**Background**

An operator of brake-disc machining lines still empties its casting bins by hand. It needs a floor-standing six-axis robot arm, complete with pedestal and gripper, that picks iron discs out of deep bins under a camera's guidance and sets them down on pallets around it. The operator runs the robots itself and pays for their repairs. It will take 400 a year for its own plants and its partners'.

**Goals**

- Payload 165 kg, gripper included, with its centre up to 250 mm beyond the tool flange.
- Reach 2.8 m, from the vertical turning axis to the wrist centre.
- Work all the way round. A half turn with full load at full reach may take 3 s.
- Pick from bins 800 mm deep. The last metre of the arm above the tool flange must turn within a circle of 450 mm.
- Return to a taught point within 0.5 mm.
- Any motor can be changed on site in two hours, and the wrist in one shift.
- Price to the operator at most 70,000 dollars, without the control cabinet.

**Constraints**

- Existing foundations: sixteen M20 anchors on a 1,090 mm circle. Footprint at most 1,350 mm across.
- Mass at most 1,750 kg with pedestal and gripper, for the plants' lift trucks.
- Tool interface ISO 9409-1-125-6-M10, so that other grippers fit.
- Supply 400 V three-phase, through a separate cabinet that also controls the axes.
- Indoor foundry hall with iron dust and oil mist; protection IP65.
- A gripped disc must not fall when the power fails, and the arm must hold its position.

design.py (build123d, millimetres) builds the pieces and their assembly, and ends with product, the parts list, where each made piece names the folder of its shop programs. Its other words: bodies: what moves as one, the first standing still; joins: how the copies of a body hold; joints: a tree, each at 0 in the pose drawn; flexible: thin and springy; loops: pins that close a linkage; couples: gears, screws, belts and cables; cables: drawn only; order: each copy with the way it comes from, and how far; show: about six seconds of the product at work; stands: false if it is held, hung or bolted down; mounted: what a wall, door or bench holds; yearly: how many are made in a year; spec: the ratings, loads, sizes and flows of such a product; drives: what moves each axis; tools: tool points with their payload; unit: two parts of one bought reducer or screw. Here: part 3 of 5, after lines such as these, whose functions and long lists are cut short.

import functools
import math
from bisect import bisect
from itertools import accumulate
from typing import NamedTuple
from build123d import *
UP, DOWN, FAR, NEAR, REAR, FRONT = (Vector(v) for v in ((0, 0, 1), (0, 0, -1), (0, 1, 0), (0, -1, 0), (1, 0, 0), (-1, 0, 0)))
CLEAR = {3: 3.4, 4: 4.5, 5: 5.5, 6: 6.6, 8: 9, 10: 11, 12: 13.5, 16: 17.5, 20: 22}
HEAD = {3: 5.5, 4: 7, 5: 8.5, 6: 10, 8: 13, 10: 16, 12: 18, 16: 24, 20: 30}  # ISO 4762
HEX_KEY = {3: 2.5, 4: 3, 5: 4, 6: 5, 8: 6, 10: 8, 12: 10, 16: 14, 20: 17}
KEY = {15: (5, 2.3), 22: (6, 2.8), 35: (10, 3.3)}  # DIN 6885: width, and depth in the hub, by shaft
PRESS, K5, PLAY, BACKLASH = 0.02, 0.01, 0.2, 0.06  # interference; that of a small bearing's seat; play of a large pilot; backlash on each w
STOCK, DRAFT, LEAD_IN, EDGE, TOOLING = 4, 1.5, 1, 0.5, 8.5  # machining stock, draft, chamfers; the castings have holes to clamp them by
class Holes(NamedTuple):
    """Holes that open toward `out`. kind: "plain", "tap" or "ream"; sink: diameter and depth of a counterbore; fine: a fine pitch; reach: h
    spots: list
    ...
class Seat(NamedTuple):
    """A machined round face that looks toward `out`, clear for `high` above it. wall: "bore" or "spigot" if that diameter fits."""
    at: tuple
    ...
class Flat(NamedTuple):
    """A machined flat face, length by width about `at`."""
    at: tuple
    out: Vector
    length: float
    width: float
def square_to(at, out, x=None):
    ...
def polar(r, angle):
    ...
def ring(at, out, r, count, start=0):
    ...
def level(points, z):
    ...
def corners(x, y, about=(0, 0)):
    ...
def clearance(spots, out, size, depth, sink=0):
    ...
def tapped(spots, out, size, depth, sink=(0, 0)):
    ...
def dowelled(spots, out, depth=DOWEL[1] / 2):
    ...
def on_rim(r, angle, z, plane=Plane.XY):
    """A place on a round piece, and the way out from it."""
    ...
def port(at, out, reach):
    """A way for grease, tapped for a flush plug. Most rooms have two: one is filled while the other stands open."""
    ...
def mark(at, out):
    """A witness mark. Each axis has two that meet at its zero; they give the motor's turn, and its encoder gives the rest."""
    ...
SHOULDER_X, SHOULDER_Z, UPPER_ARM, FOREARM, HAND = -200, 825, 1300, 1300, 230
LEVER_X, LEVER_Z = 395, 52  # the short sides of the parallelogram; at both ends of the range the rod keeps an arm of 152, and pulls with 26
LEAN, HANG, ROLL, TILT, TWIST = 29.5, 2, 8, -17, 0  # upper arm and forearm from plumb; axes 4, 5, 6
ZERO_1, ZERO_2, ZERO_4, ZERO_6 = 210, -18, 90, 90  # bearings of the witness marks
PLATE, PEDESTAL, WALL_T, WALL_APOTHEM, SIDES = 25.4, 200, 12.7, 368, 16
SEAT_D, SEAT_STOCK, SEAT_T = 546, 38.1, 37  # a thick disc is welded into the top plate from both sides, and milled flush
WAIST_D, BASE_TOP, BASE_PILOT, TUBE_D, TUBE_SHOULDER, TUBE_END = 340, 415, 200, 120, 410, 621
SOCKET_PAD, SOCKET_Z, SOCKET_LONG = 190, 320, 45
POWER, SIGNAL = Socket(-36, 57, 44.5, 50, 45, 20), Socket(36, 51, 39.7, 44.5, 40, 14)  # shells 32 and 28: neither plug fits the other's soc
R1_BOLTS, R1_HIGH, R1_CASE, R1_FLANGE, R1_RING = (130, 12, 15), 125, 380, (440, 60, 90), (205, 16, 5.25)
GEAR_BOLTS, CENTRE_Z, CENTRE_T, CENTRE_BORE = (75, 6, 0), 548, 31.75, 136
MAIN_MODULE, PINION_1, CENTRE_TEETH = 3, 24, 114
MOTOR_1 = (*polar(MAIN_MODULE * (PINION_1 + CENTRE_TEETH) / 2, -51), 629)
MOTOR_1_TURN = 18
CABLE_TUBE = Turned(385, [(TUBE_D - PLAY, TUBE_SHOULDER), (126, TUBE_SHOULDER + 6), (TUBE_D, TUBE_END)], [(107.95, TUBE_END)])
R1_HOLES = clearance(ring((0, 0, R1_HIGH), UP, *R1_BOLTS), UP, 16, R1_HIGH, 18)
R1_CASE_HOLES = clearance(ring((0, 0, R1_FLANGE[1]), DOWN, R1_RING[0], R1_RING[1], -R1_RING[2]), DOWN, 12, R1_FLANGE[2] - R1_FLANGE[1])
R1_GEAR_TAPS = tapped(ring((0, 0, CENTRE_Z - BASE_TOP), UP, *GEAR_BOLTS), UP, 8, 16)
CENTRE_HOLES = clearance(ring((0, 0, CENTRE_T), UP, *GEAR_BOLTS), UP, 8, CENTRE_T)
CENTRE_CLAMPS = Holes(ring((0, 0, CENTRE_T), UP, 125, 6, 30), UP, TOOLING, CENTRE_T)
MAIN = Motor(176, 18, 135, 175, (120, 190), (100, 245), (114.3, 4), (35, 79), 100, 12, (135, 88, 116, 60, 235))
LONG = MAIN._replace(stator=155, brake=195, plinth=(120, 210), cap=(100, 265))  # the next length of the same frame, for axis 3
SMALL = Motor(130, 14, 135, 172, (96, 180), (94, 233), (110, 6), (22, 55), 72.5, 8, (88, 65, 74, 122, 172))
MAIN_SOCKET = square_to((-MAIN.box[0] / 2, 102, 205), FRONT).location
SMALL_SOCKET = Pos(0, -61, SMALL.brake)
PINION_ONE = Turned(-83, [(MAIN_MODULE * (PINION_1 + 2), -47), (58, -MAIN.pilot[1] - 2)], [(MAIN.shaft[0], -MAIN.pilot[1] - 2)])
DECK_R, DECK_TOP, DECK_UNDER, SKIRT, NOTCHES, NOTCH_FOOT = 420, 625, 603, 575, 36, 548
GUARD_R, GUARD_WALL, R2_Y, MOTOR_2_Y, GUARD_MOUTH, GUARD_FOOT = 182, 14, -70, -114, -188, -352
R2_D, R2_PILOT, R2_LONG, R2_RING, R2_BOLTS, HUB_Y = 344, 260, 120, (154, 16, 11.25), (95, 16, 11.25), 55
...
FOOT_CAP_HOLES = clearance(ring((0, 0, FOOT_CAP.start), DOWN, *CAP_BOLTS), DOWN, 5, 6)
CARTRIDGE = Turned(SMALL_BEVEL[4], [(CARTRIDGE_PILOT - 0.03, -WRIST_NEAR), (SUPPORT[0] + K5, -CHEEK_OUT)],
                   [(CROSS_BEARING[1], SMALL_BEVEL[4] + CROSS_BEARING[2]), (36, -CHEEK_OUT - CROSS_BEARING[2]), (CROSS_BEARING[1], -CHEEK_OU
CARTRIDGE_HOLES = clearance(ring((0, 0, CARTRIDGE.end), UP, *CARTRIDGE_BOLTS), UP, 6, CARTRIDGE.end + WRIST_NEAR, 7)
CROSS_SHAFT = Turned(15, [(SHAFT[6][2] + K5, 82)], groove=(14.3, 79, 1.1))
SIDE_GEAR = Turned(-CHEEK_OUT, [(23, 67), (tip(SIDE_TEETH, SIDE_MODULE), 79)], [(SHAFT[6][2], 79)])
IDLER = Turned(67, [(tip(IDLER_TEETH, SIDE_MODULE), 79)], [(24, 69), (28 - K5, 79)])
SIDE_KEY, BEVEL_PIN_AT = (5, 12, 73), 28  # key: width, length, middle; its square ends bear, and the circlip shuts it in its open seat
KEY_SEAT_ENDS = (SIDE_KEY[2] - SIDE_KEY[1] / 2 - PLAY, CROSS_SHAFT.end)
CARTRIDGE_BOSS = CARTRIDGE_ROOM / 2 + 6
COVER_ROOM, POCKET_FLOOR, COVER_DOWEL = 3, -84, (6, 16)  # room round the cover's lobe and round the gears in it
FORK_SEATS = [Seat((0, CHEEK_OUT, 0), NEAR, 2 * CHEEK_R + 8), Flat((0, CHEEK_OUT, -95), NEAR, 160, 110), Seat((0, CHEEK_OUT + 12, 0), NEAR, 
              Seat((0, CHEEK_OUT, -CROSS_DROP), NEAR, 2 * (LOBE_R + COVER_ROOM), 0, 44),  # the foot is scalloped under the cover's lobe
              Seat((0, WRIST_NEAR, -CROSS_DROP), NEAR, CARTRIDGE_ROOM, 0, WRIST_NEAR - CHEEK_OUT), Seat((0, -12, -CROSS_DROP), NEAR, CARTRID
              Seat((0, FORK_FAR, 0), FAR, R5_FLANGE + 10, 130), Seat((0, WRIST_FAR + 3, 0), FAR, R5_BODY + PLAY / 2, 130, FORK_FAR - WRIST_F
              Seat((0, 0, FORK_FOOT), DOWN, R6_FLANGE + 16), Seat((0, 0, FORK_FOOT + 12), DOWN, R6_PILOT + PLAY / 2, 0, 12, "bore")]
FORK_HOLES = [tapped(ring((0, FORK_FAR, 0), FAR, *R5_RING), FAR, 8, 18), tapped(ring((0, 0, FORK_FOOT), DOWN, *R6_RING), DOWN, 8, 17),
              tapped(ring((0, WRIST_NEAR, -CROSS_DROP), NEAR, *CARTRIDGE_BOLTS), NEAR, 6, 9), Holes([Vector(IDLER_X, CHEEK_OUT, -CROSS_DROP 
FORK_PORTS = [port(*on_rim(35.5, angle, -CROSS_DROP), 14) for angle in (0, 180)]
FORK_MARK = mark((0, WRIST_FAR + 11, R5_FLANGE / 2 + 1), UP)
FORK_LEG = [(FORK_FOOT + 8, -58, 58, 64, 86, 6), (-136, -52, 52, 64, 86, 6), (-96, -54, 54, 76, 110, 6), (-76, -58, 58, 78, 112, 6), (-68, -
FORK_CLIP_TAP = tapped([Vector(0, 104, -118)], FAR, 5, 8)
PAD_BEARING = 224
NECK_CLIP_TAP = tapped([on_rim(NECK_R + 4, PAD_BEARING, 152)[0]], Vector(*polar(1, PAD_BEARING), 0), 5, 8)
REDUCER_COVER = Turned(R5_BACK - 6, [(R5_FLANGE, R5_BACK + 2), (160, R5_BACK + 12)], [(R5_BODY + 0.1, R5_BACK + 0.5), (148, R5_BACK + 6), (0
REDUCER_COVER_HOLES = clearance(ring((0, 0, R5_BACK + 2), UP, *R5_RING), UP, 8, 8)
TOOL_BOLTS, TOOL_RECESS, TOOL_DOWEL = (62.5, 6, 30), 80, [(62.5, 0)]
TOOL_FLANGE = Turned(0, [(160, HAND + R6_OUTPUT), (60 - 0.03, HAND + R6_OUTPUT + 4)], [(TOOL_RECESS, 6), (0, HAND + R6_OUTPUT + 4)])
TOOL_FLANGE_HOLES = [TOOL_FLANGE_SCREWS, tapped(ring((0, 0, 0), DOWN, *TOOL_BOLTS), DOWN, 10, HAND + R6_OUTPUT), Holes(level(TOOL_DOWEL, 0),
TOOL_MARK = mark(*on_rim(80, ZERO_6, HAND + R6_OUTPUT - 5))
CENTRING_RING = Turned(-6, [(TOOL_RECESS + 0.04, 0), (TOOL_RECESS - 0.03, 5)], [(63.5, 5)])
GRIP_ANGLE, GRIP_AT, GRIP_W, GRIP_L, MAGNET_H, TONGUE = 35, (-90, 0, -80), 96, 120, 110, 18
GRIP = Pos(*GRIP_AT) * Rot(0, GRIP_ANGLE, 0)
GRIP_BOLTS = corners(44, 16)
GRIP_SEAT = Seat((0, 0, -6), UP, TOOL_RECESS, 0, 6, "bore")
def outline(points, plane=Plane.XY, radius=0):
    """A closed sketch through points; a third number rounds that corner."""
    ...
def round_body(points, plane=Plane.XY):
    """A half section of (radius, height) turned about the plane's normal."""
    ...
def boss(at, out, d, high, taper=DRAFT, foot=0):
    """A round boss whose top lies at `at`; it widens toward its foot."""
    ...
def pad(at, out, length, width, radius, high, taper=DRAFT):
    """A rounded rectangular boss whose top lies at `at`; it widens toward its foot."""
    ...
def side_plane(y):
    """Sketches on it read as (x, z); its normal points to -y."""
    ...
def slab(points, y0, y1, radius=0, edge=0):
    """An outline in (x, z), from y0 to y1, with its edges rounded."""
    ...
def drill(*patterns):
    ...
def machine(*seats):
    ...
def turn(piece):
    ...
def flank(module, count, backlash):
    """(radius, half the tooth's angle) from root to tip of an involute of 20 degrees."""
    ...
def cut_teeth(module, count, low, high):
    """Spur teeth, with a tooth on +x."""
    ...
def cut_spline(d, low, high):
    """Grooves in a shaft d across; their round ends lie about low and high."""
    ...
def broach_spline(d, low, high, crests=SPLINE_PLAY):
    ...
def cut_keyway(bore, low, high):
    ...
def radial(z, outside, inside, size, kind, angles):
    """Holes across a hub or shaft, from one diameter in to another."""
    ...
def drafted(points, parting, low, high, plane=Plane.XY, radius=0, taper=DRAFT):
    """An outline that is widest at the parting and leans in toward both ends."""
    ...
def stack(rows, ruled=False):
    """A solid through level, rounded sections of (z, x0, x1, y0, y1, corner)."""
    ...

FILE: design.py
def trough_outline(lip=0):
    """The trough at its groove's floor, or with lips so high."""
    back, bearing = TROUGH_BACK
    notch = TROUGH_FOOT[-1][0], TROUGH_FOOT[-1][0] * math.tan(math.radians(TROUGH_ROOT))  # for the trunk's clip
    with BuildSketch() as flat:
        with BuildLine():
            inner = CenterArc((0, 0), LOOP_OUTER + TRUNK_D / 2 - lip, TROUGH_TIP, TROUGH_ROOT - TROUGH_TIP)
            outer = CenterArc((0, 0), back, TROUGH_TIP, bearing - TROUGH_TIP)
            Line(inner @ 0, outer @ 0)
            Polyline(outer @ 1, *TROUGH_FOOT, notch, inner @ 1)
        make_face()
        fillet(flat.vertices().sort_by_distance(outer @ 1)[1:], GUIDE_CORNER)
    return flat.sketch


def saddle_outline(lip=0):
    """The saddle at its groove's floor, or with lips so high."""
    side = [(row.X + SADDLE_GAP, row.Z) for row in BRACKET_ROWS]
    with BuildSketch() as flat:
        with BuildLine():
            arc = CenterArc((0, 0), LOOP_INNER - TRUNK_D / 2 + lip, FLANK_BEARING, SADDLE_END - FLANK_BEARING)
            tail = arc @ 1 + (arc % 1) * (SADDLE_FOOT - (arc @ 1).Y) / (arc % 1).Y
            Polyline(arc @ 1, tail, (0, SADDLE_FOOT), (0, 0), arc @ 0)
        make_face()
        fillet([flat.vertices().sort_by_distance(end)[0] for end in (arc @ 0, tail)], GUIDE_CORNER)
        Polygon(*side, *((-x, y) for x, y in side[::-1]), align=None, mode=Mode.SUBTRACT)
        fillet([flat.vertices().sort_by_distance((k * x, y, 0))[0] for x, y in side[1:] for k in (-1, 1)], GUIDE_CORNER)
    return flat.sketch


def trunk_guide(guide_outline, *holes):
    with BuildPart() as guide:
        extrude(guide_outline(), amount=GUIDE_T, dir=UP)
        for z in (0, GUIDE_T - GUIDE_LIP):
            extrude(Pos(0, 0, z) * guide_outline(GUIDE_DEEP), amount=GUIDE_LIP, dir=UP)
        drill(*holes)
    return guide.part


def make_trunk_trough():
    return trunk_guide(trough_outline, TROUGH_SCREWS)


def make_trunk_saddle():
    return trunk_guide(saddle_outline, SADDLE_SCREWS)


@functools.cache
def tube_skin():
    top, low = HOUSING_FOOT + STOCK, COLLAR_Z - STOCK
    with BuildPart() as tube:
        add(round_body([(0, top + 6), (71, top + 6), (72, top), (101, top), (102, top - 26, 4), (TUBE_TOP_R, top - 36, 12), (TUBE_LOW_R, COLLAR_Z + 80, 14), (87, COLLAR_Z + 73), (88, COLLAR_Z + 68), (COLLAR_R, COLLAR_Z + 57, 14), (COLLAR_R, low), (0, low)]))
        for z, r in CLIP_BOSSES:
            for x in (-22, 22):
                add(boss((x, -r, z), NEAR, 26, 18, 6))
            add(pad((0, 1 - r, z), NEAR, 44, 16, 3, 12, 6))
        for side, z, half in TUBE_LUGS:
            add(drafted([(side * 66, z - 27), (side * 96, z - 20, 6), (side * 96, z + 20, 6), (side * 66, z + 27)], 0, -half, half, Plane.XZ, taper=3))
        for k in (1, -1):  # ears to clamp it by
            add(drafted([(k * 105, COLLAR_Z + 8), (k * 132, COLLAR_Z + 8, 3), (k * 132, COLLAR_Z + 29, 3), (k * 105, COLLAR_Z + 29)], 0, -11, 11, Plane.XZ))
    return tube.part


@functools.cache
def tube_casting():
    with BuildPart() as tube:
        add(tube_skin())
        add(round_body([(0, -120), (58, -120), (58, HOUSING_FOOT - 24), (TUBE_TOP_R - TUBE_WALL - 1, HOUSING_FOOT - 50), (TUBE_LOW_R - TUBE_WALL, COLLAR_Z + 56, 5), (R4_BODY / 2 + 3, COLLAR_Z + 54, 5),
                        (R4_BODY / 2 + 3, COLLAR_Z + 17), (R4_BODY / 2 - STOCK, COLLAR_Z + 11), (R4_BODY / 2 - STOCK, COLLAR_Z - 20), (0, COLLAR_Z - 20)]), mode=Mode.SUBTRACT)
    return tube.part


def make_forearm_tube():
    with BuildPart() as tube:
        add(tube_casting())
        machine(*TUBE_SEATS)
        drill(TUBE_CLAMPS, *TUBE_HOLES)
    return tube.part


# ---- Wrist
@functools.cache
def wrist_skin():
    top, far, near, back = NECK_TOP + STOCK, WRIST_FAR + STOCK, WRIST_NEAR - STOCK, WRIST_FAR - 20
    with BuildPart() as wrist:
        add(round_body([(0, top), (NECK_FLANGE_R, top), (NECK_FLANGE_R, NECK_TOP - 21, 3), *NECK_STEPS, (NECK_R, -20, 10), (35, WRIST_FOOT + 2), (35, WRIST_FOOT - STOCK), (0, WRIST_FOOT - STOCK)]))
        add(round_body([(0, near), (44, near), (44, back - 1, 4), (68, back, 4), (68, far), (0, far)], square_to((0, 0, 0), FAR)))
        add([boss(at + NEAR * 34, NEAR, 19, 16, 4, 4) for at in R5_TAPS.spots])  # a boss closes each screw's hole
        extrude(outline([(38, 36), (38, 104), (50, 104), (back + 2, 64), (back + 2, 36)], Plane.YZ), amount=6, both=True)
        add(pad((*polar(NECK_R + 4, PAD_BEARING), 160), Vector(*polar(1, PAD_BEARING), 0), 34, 80, 16.5, 9, 20))  # pad for a dress pack
    return wrist.part


@functools.cache
def wrist_casting():
    with BuildPart() as wrist:
        add(wrist_skin())
        add(round_body([(0, 320), (NECK_BORE / 2, 320), (NECK_BORE / 2, -24, 6), (19, -32), (19, -70), (0, -70)]), mode=Mode.SUBTRACT)
        add(round_body([(0, -70), (20, -70), (20, 0), (32.5, 12), (32.5, R5_BACK), (0, R5_BACK)], square_to((0, 0, 0), FAR)), mode=Mode.SUBTRACT)
    return wrist.part


def make_wrist_housing():
    with BuildPart() as wrist:
        add(wrist_casting())
        machine(*WRIST_SEATS, NECK_UNDER)
        drill(*WRIST_HOLES, *WRIST_PORTS, *WRIST_MARKS, NECK_CLIP_TAP)
    return wrist.part


def cheek_outline(plane):
    """The round cheek with its lobe over the second cross shaft."""
    with BuildSketch(plane) as cheek:
        Circle(CHEEK_R)
        with Locations((0, -CROSS_DROP)):
            Circle(LOBE_R)
        add(outline([(-68, -60), (68, -60), (LOBE_R - 4, -CROSS_DROP - 18), (4 - LOBE_R, -CROSS_DROP - 18)]))
    return cheek.sketch


@functools.cache
def fork_casting():
    foot, across = FORK_FOOT - STOCK, square_to((0, 0, 0), FAR)
    with BuildPart() as fork:
        extrude(cheek_outline(side_plane(CHEEK_IN)), amount=CHEEK_IN - CHEEK_OUT + STOCK)
        drum = round_body([(0, WRIST_FAR + 4), (R5_FLANGE / 2 + 1, WRIST_FAR + 4, 4), (R5_FLANGE / 2 + 1, FORK_FAR + STOCK), (0, FORK_FAR + STOCK)], across)
        add(drum & slab(corners(92, 100), 0, R5_BACK))  # two flats for the vise
        add(stack(FORK_LEG, ruled=True))
        add(boss(FORK_CLIP_TAP.spots[0], FAR, 16, 20, 5))
        add(slab([(-31, -72, 16), (31, -72, 16), (38, -124, 40), (63, FORK_FOOT + 14), (-63, FORK_FOOT + 14), (-38, -124, 40)], CHEEK_IN - 1, WRIST_FAR - 4))
        add(round_body([(0, CHEEK_IN - 1), (CARTRIDGE_BOSS, CHEEK_IN - 1), (CARTRIDGE_BOSS, -38, 4), (CARTRIDGE_BOSS - 7, -30, 4), (0, -30)], square_to((0, 0, -CROSS_DROP), FAR)))  # a wall of 6 round the lower cartridge
        add(slab(corners(40, 15, (0, FORK_FOOT + 29)), CHEEK_OUT + 2, CHEEK_IN + 1))  # the lobe stands on the foot
        add(round_body([(0, foot), (R6_FLANGE / 2 + 2, foot), (R6_FLANGE / 2 + 2, FORK_FOOT + 17, 3), (0, FORK_FOOT + 17)]))
        add(round_body([(0, -80), (46, -80), (46, 0), (R5_BODY / 2 - STOCK, WRIST_FAR + 3.5), (R5_BODY / 2 - STOCK, R5_BACK), (0, R5_BACK)], across), mode=Mode.SUBTRACT)
        add(round_body([(0, -79), (25.5, -79, 4), (25.5, FORK_FOOT + 22, 4), (R6_PILOT / 2 - STOCK, FORK_FOOT + 13), (R6_PILOT / 2 - STOCK, foot - 1), (0, foot - 1)]), mode=Mode.SUBTRACT)
        add(boss((0, -10, -CROSS_DROP), FAR, 40, 70, 0), mode=Mode.SUBTRACT)
    return fork.part


def make_wrist_fork():
    with BuildPart() as fork:
        add(fork_casting())
        machine(*FORK_SEATS)
        drill(*FORK_HOLES, COVER_TAPS, CHEEK_DOWELS, *FORK_PORTS, FORK_MARK, FORK_CLIP_TAP)
    return fork.part


COVER_XZ = [polar(CHEEK_R - 10, a) for a in (-5, 40, 90, 140, 185, 222)] + [(-47, -87), (47, -87)]
COVER_TAPS = tapped([Vector(x, CHEEK_OUT, z) for x, z in COVER_XZ], NEAR, 5, 10)
COVER_SCREWS = clearance([Vector(x, COVER_OUT, z) for x, z in COVER_XZ], NEAR, 5, CHEEK_OUT - COVER_OUT, 16)
CHEEK_DOWELS = Holes([on_rim(CHEEK_R - 9, angle, 0, side_plane(CHEEK_OUT))[0] for angle in (-30, 115)], NEAR, COVER_DOWEL[0], COVER_DOWEL[1] / 2, "ream")
COVER_DOWELS = CHEEK_DOWELS._replace(out=FAR)
GEAR_POCKETS = [Seat((x, POCKET_FLOOR, z), FAR, tip(teeth, SIDE_MODULE) + 2 * COVER_ROOM, 0, CHEEK_OUT - POCKET_FLOOR) for x, z, teeth in ((0, -CROSS_DROP, SIDE_TEETH), (IDLER_X, -CROSS_DROP / 2, IDLER_TEETH))]
COVER_SEATS = [Flat((0, CHEEK_OUT, -30), FAR, 196, 256), *GEAR_POCKETS]
COVER_PORTS = [port(*on_rim(CHEEK_R - 0.3, angle, 0, side_plane(-77)), 19) for angle in (17, 163)]


@functools.cache
def cover_casting():
    joint = CHEEK_OUT + STOCK
    with BuildPart() as cover:
        extrude(cheek_outline(side_plane(LOBE_OUT)), amount=joint - LOBE_OUT, dir=FAR, taper=DRAFT)
        add(boss((0, COVER_OUT, 0), NEAR, 2 * CHEEK_R - 2, LOBE_OUT - COVER_OUT + 1, 3, 3))
        add(boss((0, LOBE_OUT, 0), NEAR, 148, joint - LOBE_OUT + 1), mode=Mode.SUBTRACT)
        for pocket in GEAR_POCKETS:
            add(boss(Vector(pocket.at) + FAR * (STOCK / 2), NEAR, pocket.outer - 2 * COVER_ROOM, pocket.high + STOCK), mode=Mode.SUBTRACT)
        for x, z in COVER_XZ[:-2]:  # a scallop at each screw but the lowest two
            add(boss((x * 1.04, COVER_OUT + 5, z * 1.04), FAR, 22, 6, 10), mode=Mode.SUBTRACT)
    return cover.part


def make_gear_cover():
    with BuildPart() as cover:
        add(cover_casting())
        machine(*COVER_SEATS)
        drill(COVER_SCREWS, COVER_DOWELS, *COVER_PORTS)
    return cover.part


def grip_section():
    """The gripper's bracket, as (x, z): a tongue under the flange, and a slanted face for the magnet."""
    rear, front = ((GRIP * Pos(k * GRIP_L / 2, 0, 0)).position for k in (1, -1))
    return [(76, 0), (-104, 0), (round(front.X, 2), round(front.Z, 2)), (round(rear.X, 2), round(rear.Z, 2)), (26, -TONGUE), (76, -TONGUE)]


GRIP_SCREWS = [clearance(level([polar(TOOL_BOLTS[0], a) for a in (30, -30)], -TONGUE), DOWN, 10, TONGUE),
               clearance(level([polar(TOOL_BOLTS[0], a) for a in (150, 210)], -118), DOWN, 10, 118, 118 - TONGUE)]
GRIP_TAPS = tapped([(GRIP * Pos(x, y, 0)).position for x, y in GRIP_BOLTS], Plane(GRIP).z_dir * -1, 8, 18)
LEAD_CLIP_TAP = tapped([Vector(48, -14, -TONGUE)], DOWN, 5, 8)
GRIP_HOLES = [*GRIP_SCREWS, GRIP_TAPS, LEAD_CLIP_TAP, Holes(level(TOOL_DOWEL, 0), UP, 10, 11, "ream")]


def make_gripper_bracket():
    with BuildPart() as bracket:
        add(slab(grip_section(), -GRIP_W / 2, GRIP_W / 2))
        machine(GRIP_SEAT)
        drill(*GRIP_HOLES)
    return bracket.part


def turned(piece, *holes):
    with BuildPart() as part:
        turn(piece)
        drill(*holes)
    return part.part


def make_cable_tube():
    return turned(CABLE_TUBE)


def make_bearing_retainer():
    return turned(RETAINER, RETAINER_HOLES, RETAINER_MARK)


def make_clamp_ring():
    return turned(CLAMP_RING, CLAMP_HOLES)


def make_trunnion():
    return turned(TRUNNION, *TRUNNION_HOLES, JACKING_WAY, JACKING_TAP)


def make_link_pin():
    return turned(LINK_PIN, LINK_PIN_TAP)


def make_rod_spacer():
    return turned(ROD_SPACER)


def make_pin_cap():
    return turned(PIN_CAP)


def make_balancer_pin():
    return turned(BALANCER_PIN)


def make_neck_sleeve():
    return turned(NECK_SLEEVE)


def make_foot_cap():
    return turned(FOOT_CAP, FOOT_CAP_HOLES)


def make_cartridge():
    return turned(CARTRIDGE, CARTRIDGE_HOLES)


def make_reducer_cover():
    return turned(REDUCER_COVER, REDUCER_COVER_HOLES)


def make_tool_flange():
    return turned(TOOL_FLANGE, *TOOL_FLANGE_HOLES, TOOL_MARK)


def make_centring_ring():
    return turned(CENTRING_RING)


# ---- Gears and shafts
def cross_hole(z, outside):
    return Holes([Vector(outside / 2, 0, z)], REAR, CROSS_PIN[0], outside)


def stub_pin_hole(outside):
    return cross_hole(STUB.start + STUB_SPIGOT[0], outside)._replace(d=STUB_PIN[0], kind="ream")

CROSS_PIN, SET_SCREW = (5, 28), (6, 8)
PINION_HOLES = {1: radial(PINION_SET_Z[1], 58, MAIN.shaft[0] - 2, SET_SCREW[0], "tap", [180])} | {axis: radial(PINION_SET_Z[axis], 38, SMALL.shaft[0] - 2, SET_SCREW[0], "tap", [180]) for axis in PINION}
SHAFT_HOLES = {4: [], 5: [], 6: [cross_hole(-FOREARM - BEVEL_PIN_AT, SHAFT[6][2]), stub_pin_hole(SHAFT[6][2]), Holes([UP * SHAFT_Z[6][1]], UP, STUB_SPIGOT[0], STUB_SPIGOT[1] + 1, "ream")]}
CROSS_SHAFT_HOLE = cross_hole(BEVEL_PIN_AT, SHAFT[6][2])
GEARS = {"pinion 1": (PINION_ONE, MAIN_MODULE, PINION_1), "side gear": (SIDE_GEAR, SIDE_MODULE, SIDE_TEETH), "idler": (IDLER, SIDE_MODULE, IDLER_TEETH),
         **{f"pinion {axis}": (PINION[axis], WRIST_MODULE, PINION_TEETH[axis]) for axis in PINION}, **{f"wheel {axis}": (WHEEL[axis], WRIST_MODULE, WHEEL_TEETH[axis]) for axis in WHEEL}}


def toothed(blank):
    """From where to where a blank's widest step runs."""
    k = max(range(len(blank.outside)), key=lambda i: blank.outside[i][0])
    return blank.outside[k - 1][1] if k else blank.start, blank.outside[k][1]


def gear(name, holes=(), keyed=False, spline=0):
    blank, module, count = GEARS[name]
    with BuildPart() as wheel:
        turn(blank)
        cut_teeth(module, count, *toothed(blank))
        if keyed:
            cut_keyway(blank.inside[0][0], blank.start, blank.end)
        if spline:
            broach_spline(spline, blank.start, blank.end)
        drill(*holes)
    return wheel.part


def make_pinion_1():
    return gear("pinion 1", PINION_HOLES[1], keyed=True)


def make_pinion_4():
    return gear("pinion 4", PINION_HOLES[4], keyed=True)


def make_pinion_5():
    return gear("pinion 5", PINION_HOLES[5], keyed=True)


def make_pinion_6():
    return gear("pinion 6", PINION_HOLES[6], keyed=True)


def make_wheel_4():
    return gear("wheel 4", spline=SHAFT[4][2])


def make_wheel_5():
    return gear("wheel 5", spline=SHAFT[5][2])


def make_wheel_6():
    return gear("wheel 6", spline=SHAFT[6][2])


def make_side_gear():
    return gear("side gear", keyed=True)


def make_idler():
    return gear("idler")


CENTRE_SEAT = Seat((0, 0, -0.5), UP, CENTRE_BORE, 0, CENTRE_T + 0.5, "bore")


def make_centre_gear():
    with BuildPart() as wheel:
        Cylinder(tip(CENTRE_TEETH, MAIN_MODULE) / 2, CENTRE_T, align=(Align.CENTER, Align.CENTER, Align.MIN))
        cut_teeth(MAIN_MODULE, CENTRE_TEETH, 0, CENTRE_T)
        machine(CENTRE_SEAT)
        drill(CENTRE_CLAMPS, CENTRE_HOLES)
    return wheel.part


def splined_ends(axis):
    """For each splined end of a drive shaft: where it lies, the way along the shaft from there, and the spline's length."""
    return [(end, way, length) for end, way, length in zip(SHAFT_Z[axis], (1, -1), SPLINES[axis]) if length]


def drive_shaft(axis):
    """Stock tube or bar, ground where it runs and splined at its ends."""
    (stock, wall, d), (low, high), (lower, upper) = SHAFT[axis], SHAFT_Z[axis], SHAFT_GROUND[axis]
    r, bore = (d + K5) / 2, stock / 2 - wall if wall else 0
    unground = [(r, low + lower), (stock / 2, low + lower), (stock / 2, high - upper), (r, high - upper)]
    with BuildPart() as shaft:
        add(round_body([(bore, low), (r, low), *unground, (r, high), (bore, high)]))
        for end, way, length in splined_ends(axis):
            cut_spline(d, *sorted((end, end + way * length)))
        for start, stop in STEADY_GROOVES * (not wall):
            add(Pos(0, 0, start) * make_sleeve(STEADY[0], stock, stop - start), mode=Mode.SUBTRACT)
        drill(*SHAFT_HOLES[axis])
    return shaft.part


def make_shaft_4():
    return drive_shaft(4)


def make_shaft_5():
    return drive_shaft(5)


def make_shaft_6():
    return drive_shaft(6)


def make_spline_stub():
    with BuildPart() as stub:
        turn(STUB)
        cut_spline(SHAFT[6][2], STUB.end - STUB_SPLINE, STUB.end)
        drill(stub_pin_hole(STUB_SPIGOT[0]))
    return stub.part


KEY_SEAT = square_to((SHAFT[6][2] / 2 - 3, 0, SIDE_KEY[2]), REAR, UP)


def make_cross_shaft():
    with BuildPart() as shaft:
        turn(CROSS_SHAFT)
        drill(CROSS_SHAFT_HOLE)
        with BuildSketch(KEY_SEAT), Locations((sum(KEY_SEAT_ENDS) / 2 - SIDE_KEY[2], 0)):
            SlotCenterToCenter(KEY_SEAT_ENDS[1] - KEY_SEAT_ENDS[0], SIDE_KEY[0])
        extrude(amount=4, mode=Mode.SUBTRACT)
    return shaft.part


# ---- Bought: servo motors
def motor_section(motor, z, side):
    """A square with its corners cleared for the screws."""
    notch = motor.bolts / math.sqrt(2) - motor.screw - 2.5
    with BuildSketch(Plane.XY.offset(z)) as sketch:
        Rectangle(side, 2 * notch)
        Rectangle(2 * notch, side)
        fillet(sketch.vertices(), 5)
    return sketch.sketch


def motor_holes(motor):
    return clearance(ring((0, 0, motor.flange), UP, motor.bolts, 4, 45), UP, motor.screw, motor.flange)


def make_stator(motor):
    width, y0, y1, z0, z1 = motor.box
    with BuildPart() as stator:
        with BuildSketch() as flange:
            Rectangle(motor.side, motor.side)
            chamfer(flange.vertices(), 10)
        extrude(amount=motor.flange)
        add(boss((0, 0, -motor.pilot[1]), DOWN, motor.pilot[0] - 0.02, motor.pilot[1], 0))
        extrude(motor_section(motor, motor.flange, motor.side - 2), amount=motor.stator - motor.flange)
        drill(motor_holes(motor))
        add(round_body([(0, -10), (motor.shaft[0] / 2 + 3.05, -10), (motor.shaft[0] / 2 + 3.05, 24), (0.26 * motor.side + 0.5, 24), (0.26 * motor.side + 0.5, motor.stator - 14),
                        (15.05, motor.stator - 14), (15.05, motor.stator), (0, motor.stator)]), mode=Mode.SUBTRACT)
    return stator.part


def make_rotor(motor):
    d, length = motor.shaft
    width, deep = KEY[d]
    shoulder = -motor.pilot[1] - (1 if motor is SMALL else 2)
    with BuildPart() as rotor:
        add(round_body([(0, -length), (d / 2 - 1, -length), (d / 2, 1 - length), (d / 2, shoulder), (d / 2 + 3, shoulder), (d / 2 + 3, 24.1), (0.26 * motor.side, 24.1), (0.26 * motor.side, motor.stator - 14.1),
                        (15, motor.stator - 14.1), (15, motor.brake - 8), (6, motor.brake - 8), (6, motor.cap[1] - 24), (0, motor.cap[1] - 24)]))
        with BuildSketch(square_to((d / 2 - 2, 0, -0.6 * length), REAR)):
            SlotOverall(0.64 * length, width, rotation=90)
        extrude(amount=deep + 1.7)
    return rotor.part


def make_brake(motor):
    """The motor's rear end, with its holding brake, terminal box and socket."""
    width, y0, y1, z0, z1 = motor.box
    with BuildPart() as brake:
        extrude(motor_section(motor, motor.stator, motor.side), amount=motor.brake - motor.stator)
        chamfer(brake.faces().sort_by(Axis.Z)[-1].edges(), 2)
        add(pad((0, 0, motor.plinth[1]), UP, motor.plinth[0], motor.plinth[0], 14, motor.plinth[1] - motor.brake, 0))
        covers = 1 if motor is SMALL else 3
        for k in range(covers):
            add(pad((0, y1, z0 + (z1 - z0) * (k + 0.5) / covers), FAR, width, (z1 - z0) / covers - 1.5, 2, 3, 0))
        add(pad((0, y1 - 3, (z0 + z1) / 2), FAR, width, z1 - z0, 2, y1 - y0 - 3, 0))
        if motor is not SMALL:
            add(pad((0, y0, (motor.brake + z1) / 2), FAR, 96, z1 - motor.brake, 2, 26, 0))
        add((SMALL_SOCKET if motor is SMALL else MAIN_SOCKET) * boss((0, 0, 12), UP, SOCKET_D[motor], 13, 0))
        add(round_body([(0, motor.stator), (15.05, motor.stator), (15.05, motor.stator + 8), (42, motor.stator + 8), (42, motor.stator + 18), (15.05, motor.stator + 18),
                        (15.05, motor.brake - 7), (7, motor.brake - 7), (7, motor.plinth[1]), (0, motor.plinth[1])]), mode=Mode.SUBTRACT)
    return brake.part


def make_encoder(motor):
    r, top, low = motor.cap[0] / 2, motor.cap[1], motor.plinth[1]
    with BuildPart() as cap:
        add(round_body([(6.05, low), (r, low), (r, low + 20), (r - 3, low + 22), (r - 5, top, 3), (0, top), (0, top - 3), (r - 8, top - 3), (r - 7, low + 6), (26, low + 6), (26, top - 22), (6.05, top - 22)]))
        if motor is not SMALL:
            add(pad((r + 2, 0, top - 14), UP, 14, 34, 5, top - 14 - low, 0))  # the lead's outlet
    return cap.part


SOCKET_D = {MAIN: 23, LONG: 23, SMALL: 17}


def make_plug(d):
    """A keyed screw plug; it stands on its socket's foot."""
    return round_body([(d / 2, 2), (d / 2 + 2, 2), (d / 2 + 2, 18), (d / 2, 20), (d / 2, 38), (0.4 * d, 44), (0.32 * d, 44), (0.32 * d, 14), (0, 14), (0, 12), (d / 2, 12)])


# ---- Bought: cycloidal reducers, each a case, an output and an input; their discs and cranks aren't drawn
def member(points, races=(), grooves=(), holes=(), ribs=(), spline=()):
    """A ring of a reducer; its bearings are ridges (radius, z) that run in its neighbour's grooves. spline: what cuts it, its size, from and to."""
    with BuildPart() as part:
        add([round_body(points), *ribs])
        if spline:
            spline[0](*spline[1:])
        for places, w, mode in ((races, 4, Mode.ADD), (grooves, 4.1, Mode.SUBTRACT)):
            for r, z in places:
                add(round_body([(r - w, z), (r, z - w), (r + w, z), (r, z + w)]), mode=mode)
        drill(*holes)
    return part.part


def coupling(low, high, mouth):
    """The input gear of reducers 2 and 3, bored and slotted for the motor's shaft from z = mouth."""
    way = 1 if mouth == low else -1
    with BuildPart() as part:
        add(member([(0, low), (28.95, low), (28.95, high), (0, high)], races=[(29, (low + high) / 2 + way * 20)]))
        add(boss((0, 0, mouth), UP * -way, MAIN.shaft[0], 62, 0), mode=Mode.SUBTRACT)
        cut_keyway(MAIN.shaft[0], *sorted((mouth, mouth + way * 62)))
    return part.part


R2_CASE_HOLES = clearance(ring((0, 0, R2_Y + R2_LONG), UP, *R2_RING), UP, 12, R2_LONG, 13)
R2_TAPS = tapped(ring((0, 0, HUB_Y), UP, *R2_BOLTS), UP, 16, 32)
R3_TAPS = tapped(ring((0, 0, R3_OUTPUT_Y), DOWN, *R3_BOLTS), DOWN, 16, 33)
R4_TAPS = tapped(ring((0, 0, NECK_TOP), DOWN, *R4_BOLTS), DOWN, 10, 24)
R4_CASE_HOLES = clearance(ring((0, 0, 306), DOWN, *R4_RING), DOWN, 8, 16)
R5_HOLES = clearance(ring((0, 0, R5_BACK - 2), UP, *R5_BOLTS), UP, 10, R5_BACK - 2 - WRIST_FAR, 15)
R6_CASE_HOLES = clearance(ring((0, 0, FORK_FOOT - 16), DOWN, *R6_RING), DOWN, 8, 16)
R6_TAPS = tapped(ring((0, 0, R6_OUTPUT), DOWN, *R6_BOLTS), DOWN, 8, 20)
REDUCER_PORTS = {2: [port(*on_rim(R2_D / 2 - 2, -22.5, 5), 30)], 3: [port(*on_rim(R3_FLANGE / 2, 135, R3_Y + 11), 50)],
                 **{axis: [port(*on_rim(d / 2, angle, z), d / 2 - room) for angle in (0, 180)] for axis, d, z, room in ((4, R4_FLANGE, 314, 72), (5, R5_FLANGE, FORK_FAR + 8, 72), (6, R6_FLANGE, FORK_FOOT - 8, 76))}}


def make_reducer_1():
    (flange, low, high), r, main, inner = R1_FLANGE, R1_CASE / 2 - 0.02, [(165, 30), (165, 100)], [(85, 70)]
    return (member([(165.05, 8), (r, 8), (r, low), (flange / 2, low), (flange / 2, high), (r, high), (r, 120), (165.05, 120)], grooves=main, holes=[R1_CASE_HOLES, mark(*on_rim(r, ZERO_1, 13))]),
            member([(85, 6), (BASE_PILOT / 2, 6), (BASE_PILOT / 2, 0), (165, 0), (165, R1_HIGH), (85, R1_HIGH)], main, inner, [R1_HOLES, dowelled([Vector(R1_BOLTS[0], 0, 0)], DOWN)]),
            member([(65, 30), (84.95, 30), (84.95, CENTRE_Z - BASE_TOP), (CENTRE_BORE / 2, CENTRE_Z - BASE_TOP), (CENTRE_BORE / 2, 139), (65, 139)], inner, holes=[R1_GEAR_TAPS]))


def make_reducer_2():
    y, end, main = R2_Y, R2_Y + R2_LONG, [(140, -20), (140, 30)]
    return (member([(100, y - 5), (R2_PILOT / 2 - 0.02, y - 5), (R2_PILOT / 2 - 0.02, y), (R2_D / 2, y), (R2_D / 2, y + 20), (R2_D / 2 - 2, y + 21), (R2_D / 2, y + 22), (R2_D / 2, y + 40), (R2_D / 2 - 2, y + 41), (R2_D / 2 - 2, end),
                    (140.05, end), (140.05, y + 10), (100, y + 10)], grooves=main, holes=[R2_CASE_HOLES, *REDUCER_PORTS[2], mark(*on_rim(R2_D / 2 - 2, ZERO_2 - 90, end - 5))],
                   ribs=[pad(*on_rim(R2_D / 2 + 1, -72, 8), 10, 80, 2, 5, 0)]),
            member([(29, y + 12), (140, y + 12), (140, HUB_Y), (80, HUB_Y), (80, HUB_Y - 6), (0, HUB_Y - 6), (0, 31), (29, 31)], main, [(29, -12.5)], [R2_TAPS, dowelled(HUB_DOWEL, UP)]), coupling(-95, 30, -95))


def make_reducer_3():
    r, main = R3_BODY / 2 - 0.02, [(125, 265), (125, 325)]
    return (member([(R3_PILOT / 2, R3_Y), (R3_FLANGE / 2, R3_Y), (R3_FLANGE / 2, CARRIER_Y), (r, CARRIER_Y), (r, 350), (100, 350), (100, 344), (125.05, 344), (125.05, R3_Y + 5), (R3_PILOT / 2, R3_Y + 5)],
                   grooves=main, holes=[clearance(ring((0, 0, R3_Y), DOWN, *R3_RING), DOWN, 12, CARRIER_Y - R3_Y), *REDUCER_PORTS[3]]),
            member([(0, R3_OUTPUT_Y + 6), (TRUNNION_PILOT / 2, R3_OUTPUT_Y + 6), (TRUNNION_PILOT / 2, R3_OUTPUT_Y), (125, R3_OUTPUT_Y), (125, 342), (29, 342), (29, 274), (0, 274)], main, [(29, 298.5)], [R3_TAPS, pin_sockets((0, 0, R3_OUTPUT_Y), DOWN)]), coupling(275, 362, 362))


def make_reducer_4():
    r, main, inner, bore = R4_BODY / 2 - 0.02, [(72, 340), (72, 360)], [(33, 340)], splined_bore(SHAFT[4][2]) / 2
    return (member([(72.05, 299), (84, 299), (84, 306), (R4_FLANGE / 2, 306), (R4_FLANGE / 2, 322), (r, 322), (r, 372), (72.05, 372)], grooves=main, holes=[R4_CASE_HOLES, *REDUCER_PORTS[4], mark(*on_rim(84, ZERO_4, 302))]),
            member([(SLEEVE_PILOT / 2, NECK_TOP), (72, NECK_TOP), (72, 372), (33, 372), (33, NECK_TOP + 5), (SLEEVE_PILOT / 2, NECK_TOP + 5)], main, inner, [R4_TAPS]),
            member([(15, 306), (32.95, 306), (32.95, 374), (25, 376), (25, 400), (bore, 400), (bore, 376), (15, 376)], inner, spline=(broach_spline, SHAFT[4][2], 376, 400, BONDED_PLAY)))


def make_reducer_5():
    r, main, inner, back = R5_BODY / 2 - 0.02, [(68, WRIST_FAR + 14), (68, R5_BACK - 14)], [(15, WRIST_FAR + 28)], R5_BACK - 6
    return (member([(68.05, WRIST_FAR + 4), (r, WRIST_FAR + 4), (r, FORK_FAR), (R5_FLANGE / 2, FORK_FAR), (R5_FLANGE / 2, back), (r, back), (r, R5_BACK), (73, R5_BACK), (73, R5_BACK + 3), (15, R5_BACK + 3), (15, R5_BACK - 1), (68.05, R5_BACK - 1)], grooves=main,
                   holes=[clearance(ring((0, 0, back), UP, *R5_RING), UP, 8, back - FORK_FAR), Holes(ring((0, 0, R5_BACK + 3), UP, *R5_BOLTS[:2], R5_BOLTS[2] - TILT), UP, 19, 4), *REDUCER_PORTS[5]]),
            member([(15, WRIST_FAR - 6), (R5_PILOT / 2 - 0.02, WRIST_FAR - 6), (R5_PILOT / 2 - 0.02, WRIST_FAR), (68, WRIST_FAR), (68, R5_BACK - 2), (15, R5_BACK - 2)], main, inner, [R5_HOLES]),
            member([(0, 26), (12.5, 26), (12.5, BIG_BEVEL[4]), (14.95, BIG_BEVEL[4]), (14.95, R5_BACK + 3), (0, R5_BACK + 3)], inner, spline=(cut_spline, SHAFT[5][2], 26, BIG_BEVEL[4] - 3)))


def make_reducer_6():
    z, r, main, inner, hub = FORK_FOOT, R6_PILOT / 2 - 0.02, [(72, -178), (72, -202)], [(10, -188)], -CROSS_DROP - SMALL_BEVEL[4]
    return (member([(10.05, z + 10), (r, z + 10), (r, z), (R6_FLANGE / 2, z), (R6_FLANGE / 2, z - 16), (85, z - 16), (85, R6_OUTPUT + 3), (72.05, R6_OUTPUT + 3), (72.05, z - 2), (10.05, z - 2)], grooves=main, holes=[R6_CASE_HOLES, *REDUCER_PORTS[6], mark(*on_rim(85, ZERO_6, R6_OUTPUT + 8))]),
            member([(10, z - 3), (72, z - 3), (72, R6_OUTPUT), (30, R6_OUTPUT), (30, R6_OUTPUT + 5), (0, R6_OUTPUT + 5), (0, R6_OUTPUT + 9), (10, R6_OUTPUT + 9)], main, inner, [R6_TAPS]),
            member([(0, hub + 18), (7.5, hub + 18), (7.5, hub), (9.95, hub), (9.95, R6_OUTPUT + 10), (0, R6_OUTPUT + 10)], inner, holes=[cross_hole(-CROSS_DROP - BEVEL_PIN_AT, 15)]))


# ---- Bought: standard parts
def make_mitre_gear(size, bore, holes=(), spline=0):
    """A straight mitre gear; its cones meet at the origin and a tooth lies on +x."""
    module, count, face, hub, back = size
    pitch, root2 = module * count / 2, math.sqrt(2)
    cone, small = pitch * root2, 1 - face / (pitch * root2)
    spot = lambda c, h: ((c + h) / root2, (c - h) / root2)
    toe, heel = spot(cone - face, -1.25 * module * small - 0.5), spot(cone, -1.25 * module - 2)
    side = [(pitch * math.tan(math.pi / 4 + math.atan((r - cone) / cone)), 180 / count - math.degrees(a) * root2) for r, a in flank(module, count * root2, BACKLASH * module)]
    side.append((side[-1][0] + module, side[-1][1]))
    gap = [polar(r, a) for r, a in side] + [polar(r, -a) for r, a in side[::-1]]
    with BuildPart() as cutter:
        loft([outline([(x * f, y * f) for x, y in gap], Plane.XY.offset(pitch * f)) for f in (0.55, 1.25)])
    with BuildPart() as wheel:
        add(round_body([(bore / 2, toe[1]), toe, spot(cone - face, module * small), spot(cone, module), heel, (hub / 2, heel[1]), (hub / 2, back - 0.5), (bore / 2 + 3, back - 0.5), (bore / 2 + 3, back), (bore / 2, back)]))
        with PolarLocations(0, count, 180 / count):
            add(cutter.part, mode=Mode.SUBTRACT)
        if spline:
            broach_spline(spline, 0, back, BONDED_PLAY)
            add(boss(UP * back, UP, spline + PLAY, SPLINE_W, 0), mode=Mode.SUBTRACT)
        drill(*holes)
    return wheel.part


@functools.cache
def make_bearing(bore, outside, width):
    """The inner ring, and the outer ring with its balls and shields."""
    a, b = bore / 2, outside / 2
    inner, shield, ball = a + 0.32 * (b - a), a + 0.68 * (b - a), (b - a) / 4
    race = [(inner, width / 2 - ball), (inner - ball / 2, width / 2), (inner, width / 2 + ball)]
    return (round_body([(a, 0), (inner, 0), *race, (inner, width), (a, width)]),
            round_body([(shield, 0.3), (shield, 0), (b, 0), (b, width), (shield, width), (shield, width - 0.3), *((r + 0.03, z) for r, z in ((inner, width - 0.3), *race[::-1], (inner, 0.3)))]))


@functools.cache
def make_taper_pair(bore, outside, width):
    """Two tapered roller bearings back to back: the cones with their spacers, and the cups with theirs and the rollers."""
    a, b = bore / 2, outside / 2
    races = [(a + 8, 3), (a + 4.5, width / 2 - 5), (a + 4.5, width / 2 + 5), (a + 8, width - 3)]
    return (round_body([(a, 0), (a + 8, 0), *races, (a + 8, width), (a, width)]),
            round_body([*((r + 0.05, z) for r, z in races), (b - 6, width - 5), (b - 6, width - CUP_INSET), (b, width - CUP_INSET), (b, CUP_INSET), (b - 6, CUP_INSET), (b - 6, 5)]))


@functools.cache
def make_spherical_bearing(bore, outside, width):
    ball = outside / 2 - 4
    with BuildPart() as inner:
        add(make_sleeve(bore, outside, width))
        with Locations((0, 0, width / 2)):
            Sphere(ball, mode=Mode.INTERSECT)
    with BuildPart() as outer:
        with Locations((0, 0, width / 2)):
            Cylinder(outside / 2, ROD_RING)
            Sphere(ball + 0.03, mode=Mode.SUBTRACT)
    return inner.part, outer.part


def make_v_ring(bore):
    """As fitted: it is stretched by a tenth onto its seat, and its lip lies on the face beside it."""
    a = bore / 2
    return round_body([(a, 0), (a + 6.5, 0), (a + 6.5, 3.4), (a + 1.5, 4.2), (a + 6.5, V_RING_W - 0.8), (a + 6.5, V_RING_W), (a + 5.5, V_RING_W), (a, 5)])


def make_seal(bore, outside, width):
    a, b = bore / 2, (outside + PRESS) / 2
    t = min(1, (b - a) / 8)
    return round_body([(a + t, 0), (b, 0), (b, width), (b - 2 * t, width), (b - 2 * t, 2), (a + 4 * t, 2), (a + 3 * t, width - 1), (a + t, width - 1), (a, width - 3), (a + t, 2)])


def make_sleeve(bore, outside, length):
    return round_body([(bore / 2, 0), (outside / 2, 0), (outside / 2, length), (bore / 2, length)])


def make_steady_bush():
    with BuildPart() as bush:
        add(make_sleeve(*STEADY))
        chamfer(bush.edges().filter_by(GeomType.CIRCLE).group_by(SortBy.RADIUS)[-1], LEAD_IN)
        Box(STEADY[1], STEADY_SLIT, STEADY[2], align=(Align.MIN, Align.CENTER, Align.MIN), mode=Mode.SUBTRACT)
    return bush.part


def make_dowel(d, length):
    return round_body([(0, 0), (d / 2 - 1, 0), (d / 2, 1), (d / 2, length - 1), (d / 2 - 1, length), (0, length)])


DIAMOND_PLAY = 0.04  # over the lands, which gives 0.16 each way between the two fits


def make_diamond_pin(d, length):
    """Its lower half is pressed in. The upper half is relieved along x, toward the other fit, and bears on two lands."""
    with BuildPart() as pin:
        add(make_dowel(d + PRESS, length))
        with BuildSketch(Plane.XY.offset(length / 2)):
            Circle(d)
            add(outline([(0.36 * d, 0), (0, 0.6 * d), (-0.36 * d, 0), (0, -0.6 * d)]) & Circle((d - DIAMOND_PLAY) / 2, mode=Mode.PRIVATE), mode=Mode.SUBTRACT)
        extrude(amount=length, mode=Mode.SUBTRACT)
    return pin.part


def hex_socket(z, key, depth):
    with BuildSketch(Plane.XY.offset(z)) as sketch:
        RegularPolygon(key / 2, 6, major_radius=False)
    extrude(sketch.sketch, amount=-depth, mode=Mode.SUBTRACT)


@functools.cache
def make_screw(d, length):
    with BuildPart() as screw:
        add(round_body([(0, -length), (d / 2 - 0.4, -length), (d / 2, 0.4 - length), (d / 2, 0), (HEAD[d] / 2, 0), (HEAD[d] / 2, 0.9 * d), (HEAD[d] / 2 - 0.1 * d, d), (0, d)]))
        hex_socket(d, HEX_KEY[d], 0.55 * d)
    return screw.part


def make_set_screw(d, length):
    with BuildPart() as screw:
        add(round_body([(0, -length), (d / 2 - 0.6, -length), (d / 2, 0.6 - length), (d / 2, 0), (0, 0)]))
        hex_socket(0, d / 2, 3.5)
    return screw.part


def make_grease_plug():
    with BuildPart() as plug:
        add(round_body([(0, -12), (10, -12), (10, 0), (13, 0), (13, 4), (0, 4)]))
        hex_socket(4, 10, 7)
    return plug.part


def make_key():
    with BuildPart() as key:
        with BuildSketch():
            Rectangle(SIDE_KEY[1], SIDE_KEY[0])
        extrude(amount=SIDE_KEY[0])
        chamfer(key.edges().filter_by(Axis.X), 0.3)
    return key.part


def make_spring_pin():
    d, length = CROSS_PIN
    with BuildPart() as pin:
        with Locations((0, 0, -length / 2)):
            Cylinder(d / 2, length)
            chamfer(pin.edges().filter_by(GeomType.CIRCLE), 1, 0.5)
            Cylinder(d / 2 - 1, length, mode=Mode.SUBTRACT)
        with Locations((0, -d / 2, -length / 2)):
            Box(0.6, d, length, mode=Mode.SUBTRACT)
    return pin.part


def make_circlip(groove, thick, wide):
    with BuildPart() as clip:
        with BuildSketch():
            with Locations((0, 0.2 * wide)):
                Circle(groove / 2 + 0.8 * wide)
            Circle(groove / 2, mode=Mode.SUBTRACT)
            Rectangle(3.3, groove, align=(Align.CENTER, Align.MAX), mode=Mode.SUBTRACT)
        extrude(amount=thick)
    return clip.part


def make_bore_circlip(groove, thick, wide):
    with BuildPart() as clip:
        with BuildSketch():
            Circle(groove / 2)
            with Locations((0, -0.2 * wide)):
                Circle(groove / 2 - 0.8 * wide, mode=Mode.SUBTRACT)
            with PolarLocations(groove / 2 - 0.75 * wide, 2, -110, 80):
                Circle(0.6 * wide)
                Circle(1.5, mode=Mode.SUBTRACT)
            Rectangle(15, groove, align=(Align.CENTER, Align.MAX), mode=Mode.SUBTRACT)
        extrude(amount=thick)
    return clip.part


def make_gland(thread, spanner, bore):
    with BuildPart() as gland:
        add(round_body([(0, -9), (thread / 2, -9), (thread / 2, 22), (spanner / 2 - 1, 22), (spanner / 2 - 1, 35, 6), (0, 35)]))
        for z in (0, 13):
            with BuildSketch(Plane.XY.offset(z)):
                RegularPolygon(spanner / 2, 6, major_radius=False, rotation=30)
            extrude(amount=9)
        Cylinder(bore / 2, 80, mode=Mode.SUBTRACT)
    return gland.part


ENTRY_HOLES = clearance([p + FRONT * ENTRY_T for p in ENTRY_TAPS.spots], FRONT, 5, ENTRY_T, 6)


def make_cable_entry():
    """Two halves close on four slit grommets; it is drawn in the box's frame."""
    with BuildPart() as entry:
        add(boss(ENTRY_AT + FRONT * ENTRY_T, FRONT, ENTRY_D, ENTRY_T, 0))
        drill(ENTRY_HOLES, *(Holes([at + FRONT * ENTRY_T], FRONT, d + 0.2, ENTRY_T, sink=(30, 2)) for at, d in zip(ENTRY_WAYS, (POWER.cable, SIGNAL.cable, TRUNK_D, 14))))
    return entry.part


def make_base_socket(size):
    cable, rear, thread = size.cable / 2 + 0.2, size.rear / 2, size.thread / 2
    with BuildPart() as socket:
        add(pad((0, 0, 4), UP, size.flange, size.flange, 5, 4, 0))
        add(round_body([(cable, -SOCKET_LONG), (cable + 6, -SOCKET_LONG), (cable + 6, -32), (rear, -26), (rear, 2), (thread, 2), (thread, 26), (thread - 4, 26), (thread - 4, 10), (0, 10), (0, -4), (cable, -4)]))
        drill(clearance(ring((0, 0, 4), UP, size.holes / math.sqrt(2), 4, 45), UP, 4, 4))
    return socket.part


def make_buffer(d, high, stud, length):
    return round_body([(0, -length), (stud / 2, -length), (stud / 2, 0), (d / 2, 0), (d / 2, high, 5), (0, high)])


def make_standoff():
    with BuildPart() as standoff:
        with BuildSketch():
            RegularPolygon(2.75, 6, major_radius=False)
        extrude(amount=STANDOFF)
        add(boss((0, 0, -6), DOWN, 3, 6, 0))
        add(boss((0, 0, STANDOFF), UP, 3, 7, 0), mode=Mode.SUBTRACT)
    return standoff.part


def make_cable_clip(d):
    eye = Vector(CLIP_EYE[d])
    with BuildPart() as clip:
        add(slab([(-6, 0), (eye.X, 0), (eye.X, CLIP_T), (-6, CLIP_T)], -6, 6))
        add(boss(eye + NEAR * 6, NEAR, d + 4.5, 12, 0))
        add(boss(eye + NEAR * 7, NEAR, d + 0.2, 14, 0), mode=Mode.SUBTRACT)
        Cylinder(CLEAR[5] / 2, 8, mode=Mode.SUBTRACT)
    return clip.part


def make_grommet():
    hole = JOURNAL_BORE / 2
    return round_body([(9.2, -12), (hole, -12, 1), (hole, 0), (hole + 4, 0), (hole + 4, 3, 1), (9.2, 3, 2)])


EARTH_WASHER, TOOTH_WASHER, LUG_BARREL = (6.4, 12, 1.6), (5.3, 10, 0.6), 2.8


def make_earth_lug():
    with BuildPart() as lug:
        with BuildSketch():
            Circle(4.75)
            Rectangle(9, 4.8, align=(Align.MIN, Align.CENTER))
            Circle(2.65, mode=Mode.SUBTRACT)
        extrude(amount=1)
        add(round_body([(1.8, 7.5), (LUG_BARREL, 7.5), (LUG_BARREL, 8.3), (3.35, 8.3), (3.35, 21.8), (LUG_BARREL, 21.8), (LUG_BARREL, 13.7), (1.8, 13.7)], square_to((0, 0, LUG_BARREL), REAR)))
    return lug.part


SPLITTER_HOLES = clearance(level(SPLITTER_SCREWS, 6), UP, 5, 6)
SPLITTER_OUTLETS, LEAD_OUTLET = {4: -5, 5: 11, 6: 27}, -21
SPLITTER_DEEP = SPLITTER_INLET.X - LEAD_OUTLET  # the trunk runs on under all four outlets

LEAD_INLET, LEAD_SOCKET, LEAD_PLUG = Vector(TOOL_BLOCK[0] / 2, 8, TOOL_BLOCK[2] / 2), square_to((0, -TOOL_BLOCK[1] / 2, TOOL_BLOCK[2] / 2), NEAR).location, 12


def make_splitter():
    """The end of the forearm's harness, moulded onto the trunk, which it holds: one cable in, three out to the motors and one to the tool block."""
    with BuildPart() as splitter:
        add(pad((0, 0, 6), UP, 106, 26, 6, 6, 0))
        add(pad((3.5, 0, 48), UP, 65, 26, 6, 42, 0))
        drill(SPLITTER_HOLES, Holes([Vector(x, 0, 48) for x in SPLITTER_OUTLETS.values()], UP, 10, 20), Holes([Vector(LEAD_OUTLET, 0, 48)], UP, 8, 20), Holes([SPLITTER_INLET], REAR, TRUNK_D + 1, SPLITTER_DEEP))
    return splitter.part


def make_tool_block():
    with BuildPart() as block:
        add(pad(UP * TOOL_BLOCK[2], UP, *TOOL_BLOCK[:2], 4, TOOL_BLOCK[2], 0))
        add(LEAD_SOCKET * boss((0, 0, 12), UP, LEAD_PLUG, 13, 0))
        drill(TOOL_BLOCK_SCREWS, Holes([LEAD_INLET], REAR, 8, 10))
    return block.part


BLOCK_HOLES = clearance(level(BLOCK_FEET, 5), UP, 5, 5)
BLOCK_INLETS = [Vector(-20, p.Y, p.Z) - BLOCK_AT for p in ENTRY_WAYS]
BLOCK_OUTLETS, BLOCK_EARTH = [Vector(x, -36, z) for x, z in ((-10, 112), (10, 112), (0, 68))], Vector(20, 12, 70)


def make_connector_block():
    with BuildPart() as block:
        add(pad((0, BLOCK_FEET[0][1], 5), UP, 72, 16, 3, 5, 0))
        add(pad((0, 0, 126), UP, 40, 72, 3, 126, 0))
        drill(BLOCK_HOLES, Holes(BLOCK_INLETS, FRONT, 21, 14), Holes(BLOCK_OUTLETS, NEAR, 15, 8), Holes([BLOCK_EARTH], REAR, 4, 8))
    return block.part


MAGNET_HOLES = clearance(level(GRIP_BOLTS, -MAGNET_H), DOWN, 8, MAGNET_H, 14)


def make_magnet():
    with BuildPart() as magnet:
        add(pad((0, 0, 0), UP, GRIP_L, GRIP_W, 3, MAGNET_H, 0))
        with Locations((-GRIP_L / 2, 0, -MAGNET_H / 2), (GRIP_L / 2, 0, -MAGNET_H / 2)):
            Box(8, 26, MAGNET_H, mode=Mode.SUBTRACT)  # between the two pole plates
        add(boss((GRIP_L / 2 + 18, 0, -24), REAR, 20, 23, 0, 4))  # its gland
        drill(MAGNET_HOLES, Holes([Vector(GRIP_L / 2 + 18, 0, -24)], REAR, 8, 32))
    return magnet.part


def balancer_eye(wide):
    return round_body([(FORK_PIN / 2, -wide / 2), (20, -wide / 2), (20, -20), (32, -20), (32, 20), (20, 20), (20, wide / 2), (FORK_PIN / 2, wide / 2)])


def make_balancer_barrel():
    r, bore, rod = CYLINDER_D / 2, PISTON_BORE / 2, PISTON_ROD / 2 + 0.03
    with BuildPart() as barrel:
        add(round_body([(0, 22), (19, 22), (19, CYLINDER_FROM), (r - 16, CYLINDER_FROM), (r, CYLINDER_FROM + 16), (r, CYLINDER_TO, 8), (rod, CYLINDER_TO), (rod, CYLINDER_TO - PISTON_T), (bore, CYLINDER_TO - PISTON_T),
                        (bore, CYLINDER_FROM + CYLINDER_FLOOR), (0, CYLINDER_FROM + CYLINDER_FLOOR)], Plane.YZ))
        add(balancer_eye(BARREL_EYE))
    return barrel.part


def make_balancer_rod():
    with BuildPart() as rod:
        add(round_body([(0, -PISTON_LONG), (PISTON_BORE / 2 - 0.03, -PISTON_LONG), (PISTON_BORE / 2 - 0.03, PISTON_T - PISTON_LONG), (PISTON_ROD / 2, PISTON_T - PISTON_LONG), (PISTON_ROD / 2, -22), (0, -22)], Plane.YZ))
        add(balancer_eye(ROD_EYE))
    return rod.part


# ---- Where the links stand
ALONG_Y, AGAINST_Y, FLIPPED = square_to((0, 0, 0), FAR).location, square_to((0, 0, 0), NEAR).location, Rot(180, 0, 0)
ARM_WAY = Vector(-math.sin(math.radians(LEAN)), 0, math.cos(math.radians(LEAN)))
ELBOW, LEVER = SHOULDER + ARM_WAY * UPPER_ARM, Vector(LEVER_X, 0, LEVER_Z)
BASE, BOX, DRUM = Pos(0, 0, BASE_TOP), Pos(BOX_X, BOX_Y, DECK_TOP), Pos(SHOULDER) * ALONG_Y
ARM, SEAT_PLATE = arm_at(LEAN), Pos(0, 0, PEDESTAL - SEAT_T)
HEAD_OF_ARM, CARRIER = ARM * Pos(UPPER_ARM, 0, 0), Pos(ELBOW)
ROD = square_to(SHOULDER + LEVER + FAR * ROD_Y, FAR, ARM_WAY).location
FORE = CARRIER * Rot(0, HANG, 0)
TUBE, COLLAR, SPLIT = FORE * Rot(0, 0, TUBE_TURN), FORE * Pos(0, 0, -FOREARM), FORE * SPLITTER_AT
STRAP, BLOCK = FORE * STRAP_AT, FORE * STRAP_AT * Pos(0, TOOL_BLOCK_Y, STRAP_SIZE[2])
WRIST = COLLAR * Rot(0, 0, ROLL)
FORK = WRIST * Rot(0, TILT, 0)
TOOL = FORK * Pos(0, 0, -HAND) * Rot(0, 0, TWIST)
LINK_PINS = [Pos(SHOULDER + LEVER + FAR * (LUG_Y + 2)) * ALONG_Y, Pos(ELBOW + LEVER + FAR * EYE_FACE) * AGAINST_Y]
FORK_AT, CRANK_AT = Vector(FORK_X, BALANCER_Y, FORK_Z), (ARM * Pos(*CRANK, BALANCER_Y)).position
BALANCER_WAY = (CRANK_AT - FORK_AT).normalized()
BALANCER_PINS = [Pos(at + FAR * (FORK_WIDE / 2)) * AGAINST_Y for at in (FORK_AT, CRANK_AT)]
CARTRIDGES = [WRIST * AGAINST_Y, FORK * Pos(0, 0, -CROSS_DROP) * AGAINST_Y]
MOTORS = {1: Pos(*MOTOR_1) * Rot(0, 0, MOTOR_1_TURN + 180), 2: Pos(SHOULDER + FAR * MOTOR_2_Y) * AGAINST_Y * Rot(0, 0, 180), 3: CARRIER * Pos(0, MOTOR_3_Y, 0) * ALONG_Y * Rot(0, 0, 180),
          **{axis: FORE * Pos(*MOTOR_XY[axis]) * Rot(0, 0, MOTOR_AT[axis][1]) for axis in MOTOR_XY}}
STAND = Pos(SHOULDER + FAR * (OUTBOARD_Y + STAND_T / 2)) * AGAINST_Y
ROD_CLIPS = [ROD * square_to(tap.spots[0], tap.out, FAR).location for tap in ROD_CLIP_TAPS]
NECK_CLIP, FORK_CLIP = (frame * square_to(tap.spots[0], tap.out, way).location for frame, tap, way in ((WRIST, NECK_CLIP_TAP, UP), (FORK, FORK_CLIP_TAP, DOWN)))
CLIPS = [TUBE * Pos(-22, -r, z) * AGAINST_Y for z, r in CLIP_BOSSES]
TRUNK_CLIP, LEAD_CLIP = ARM * TRUNK_CLIP_AT, TOOL * square_to(LEAD_CLIP_TAP.spots[0], DOWN, FAR).location
BRANCH_CLIP = FORE * square_to(BRANCH_CLIP_TAP.spots[0], BRANCH_CLIP_TAP.out, INNER_FACE.y_dir).location
TROUGH, SADDLE = HEAD_OF_ARM * Pos(0, 0, WINDOW_RIM - GUIDE_T), FORE * Pos(0, SADDLE_Y + GUIDE_T / 2, 0) * AGAINST_Y
EARTH_LUG = BOX * Pos(*EARTH_AT) * Rot(0, 0, 90)
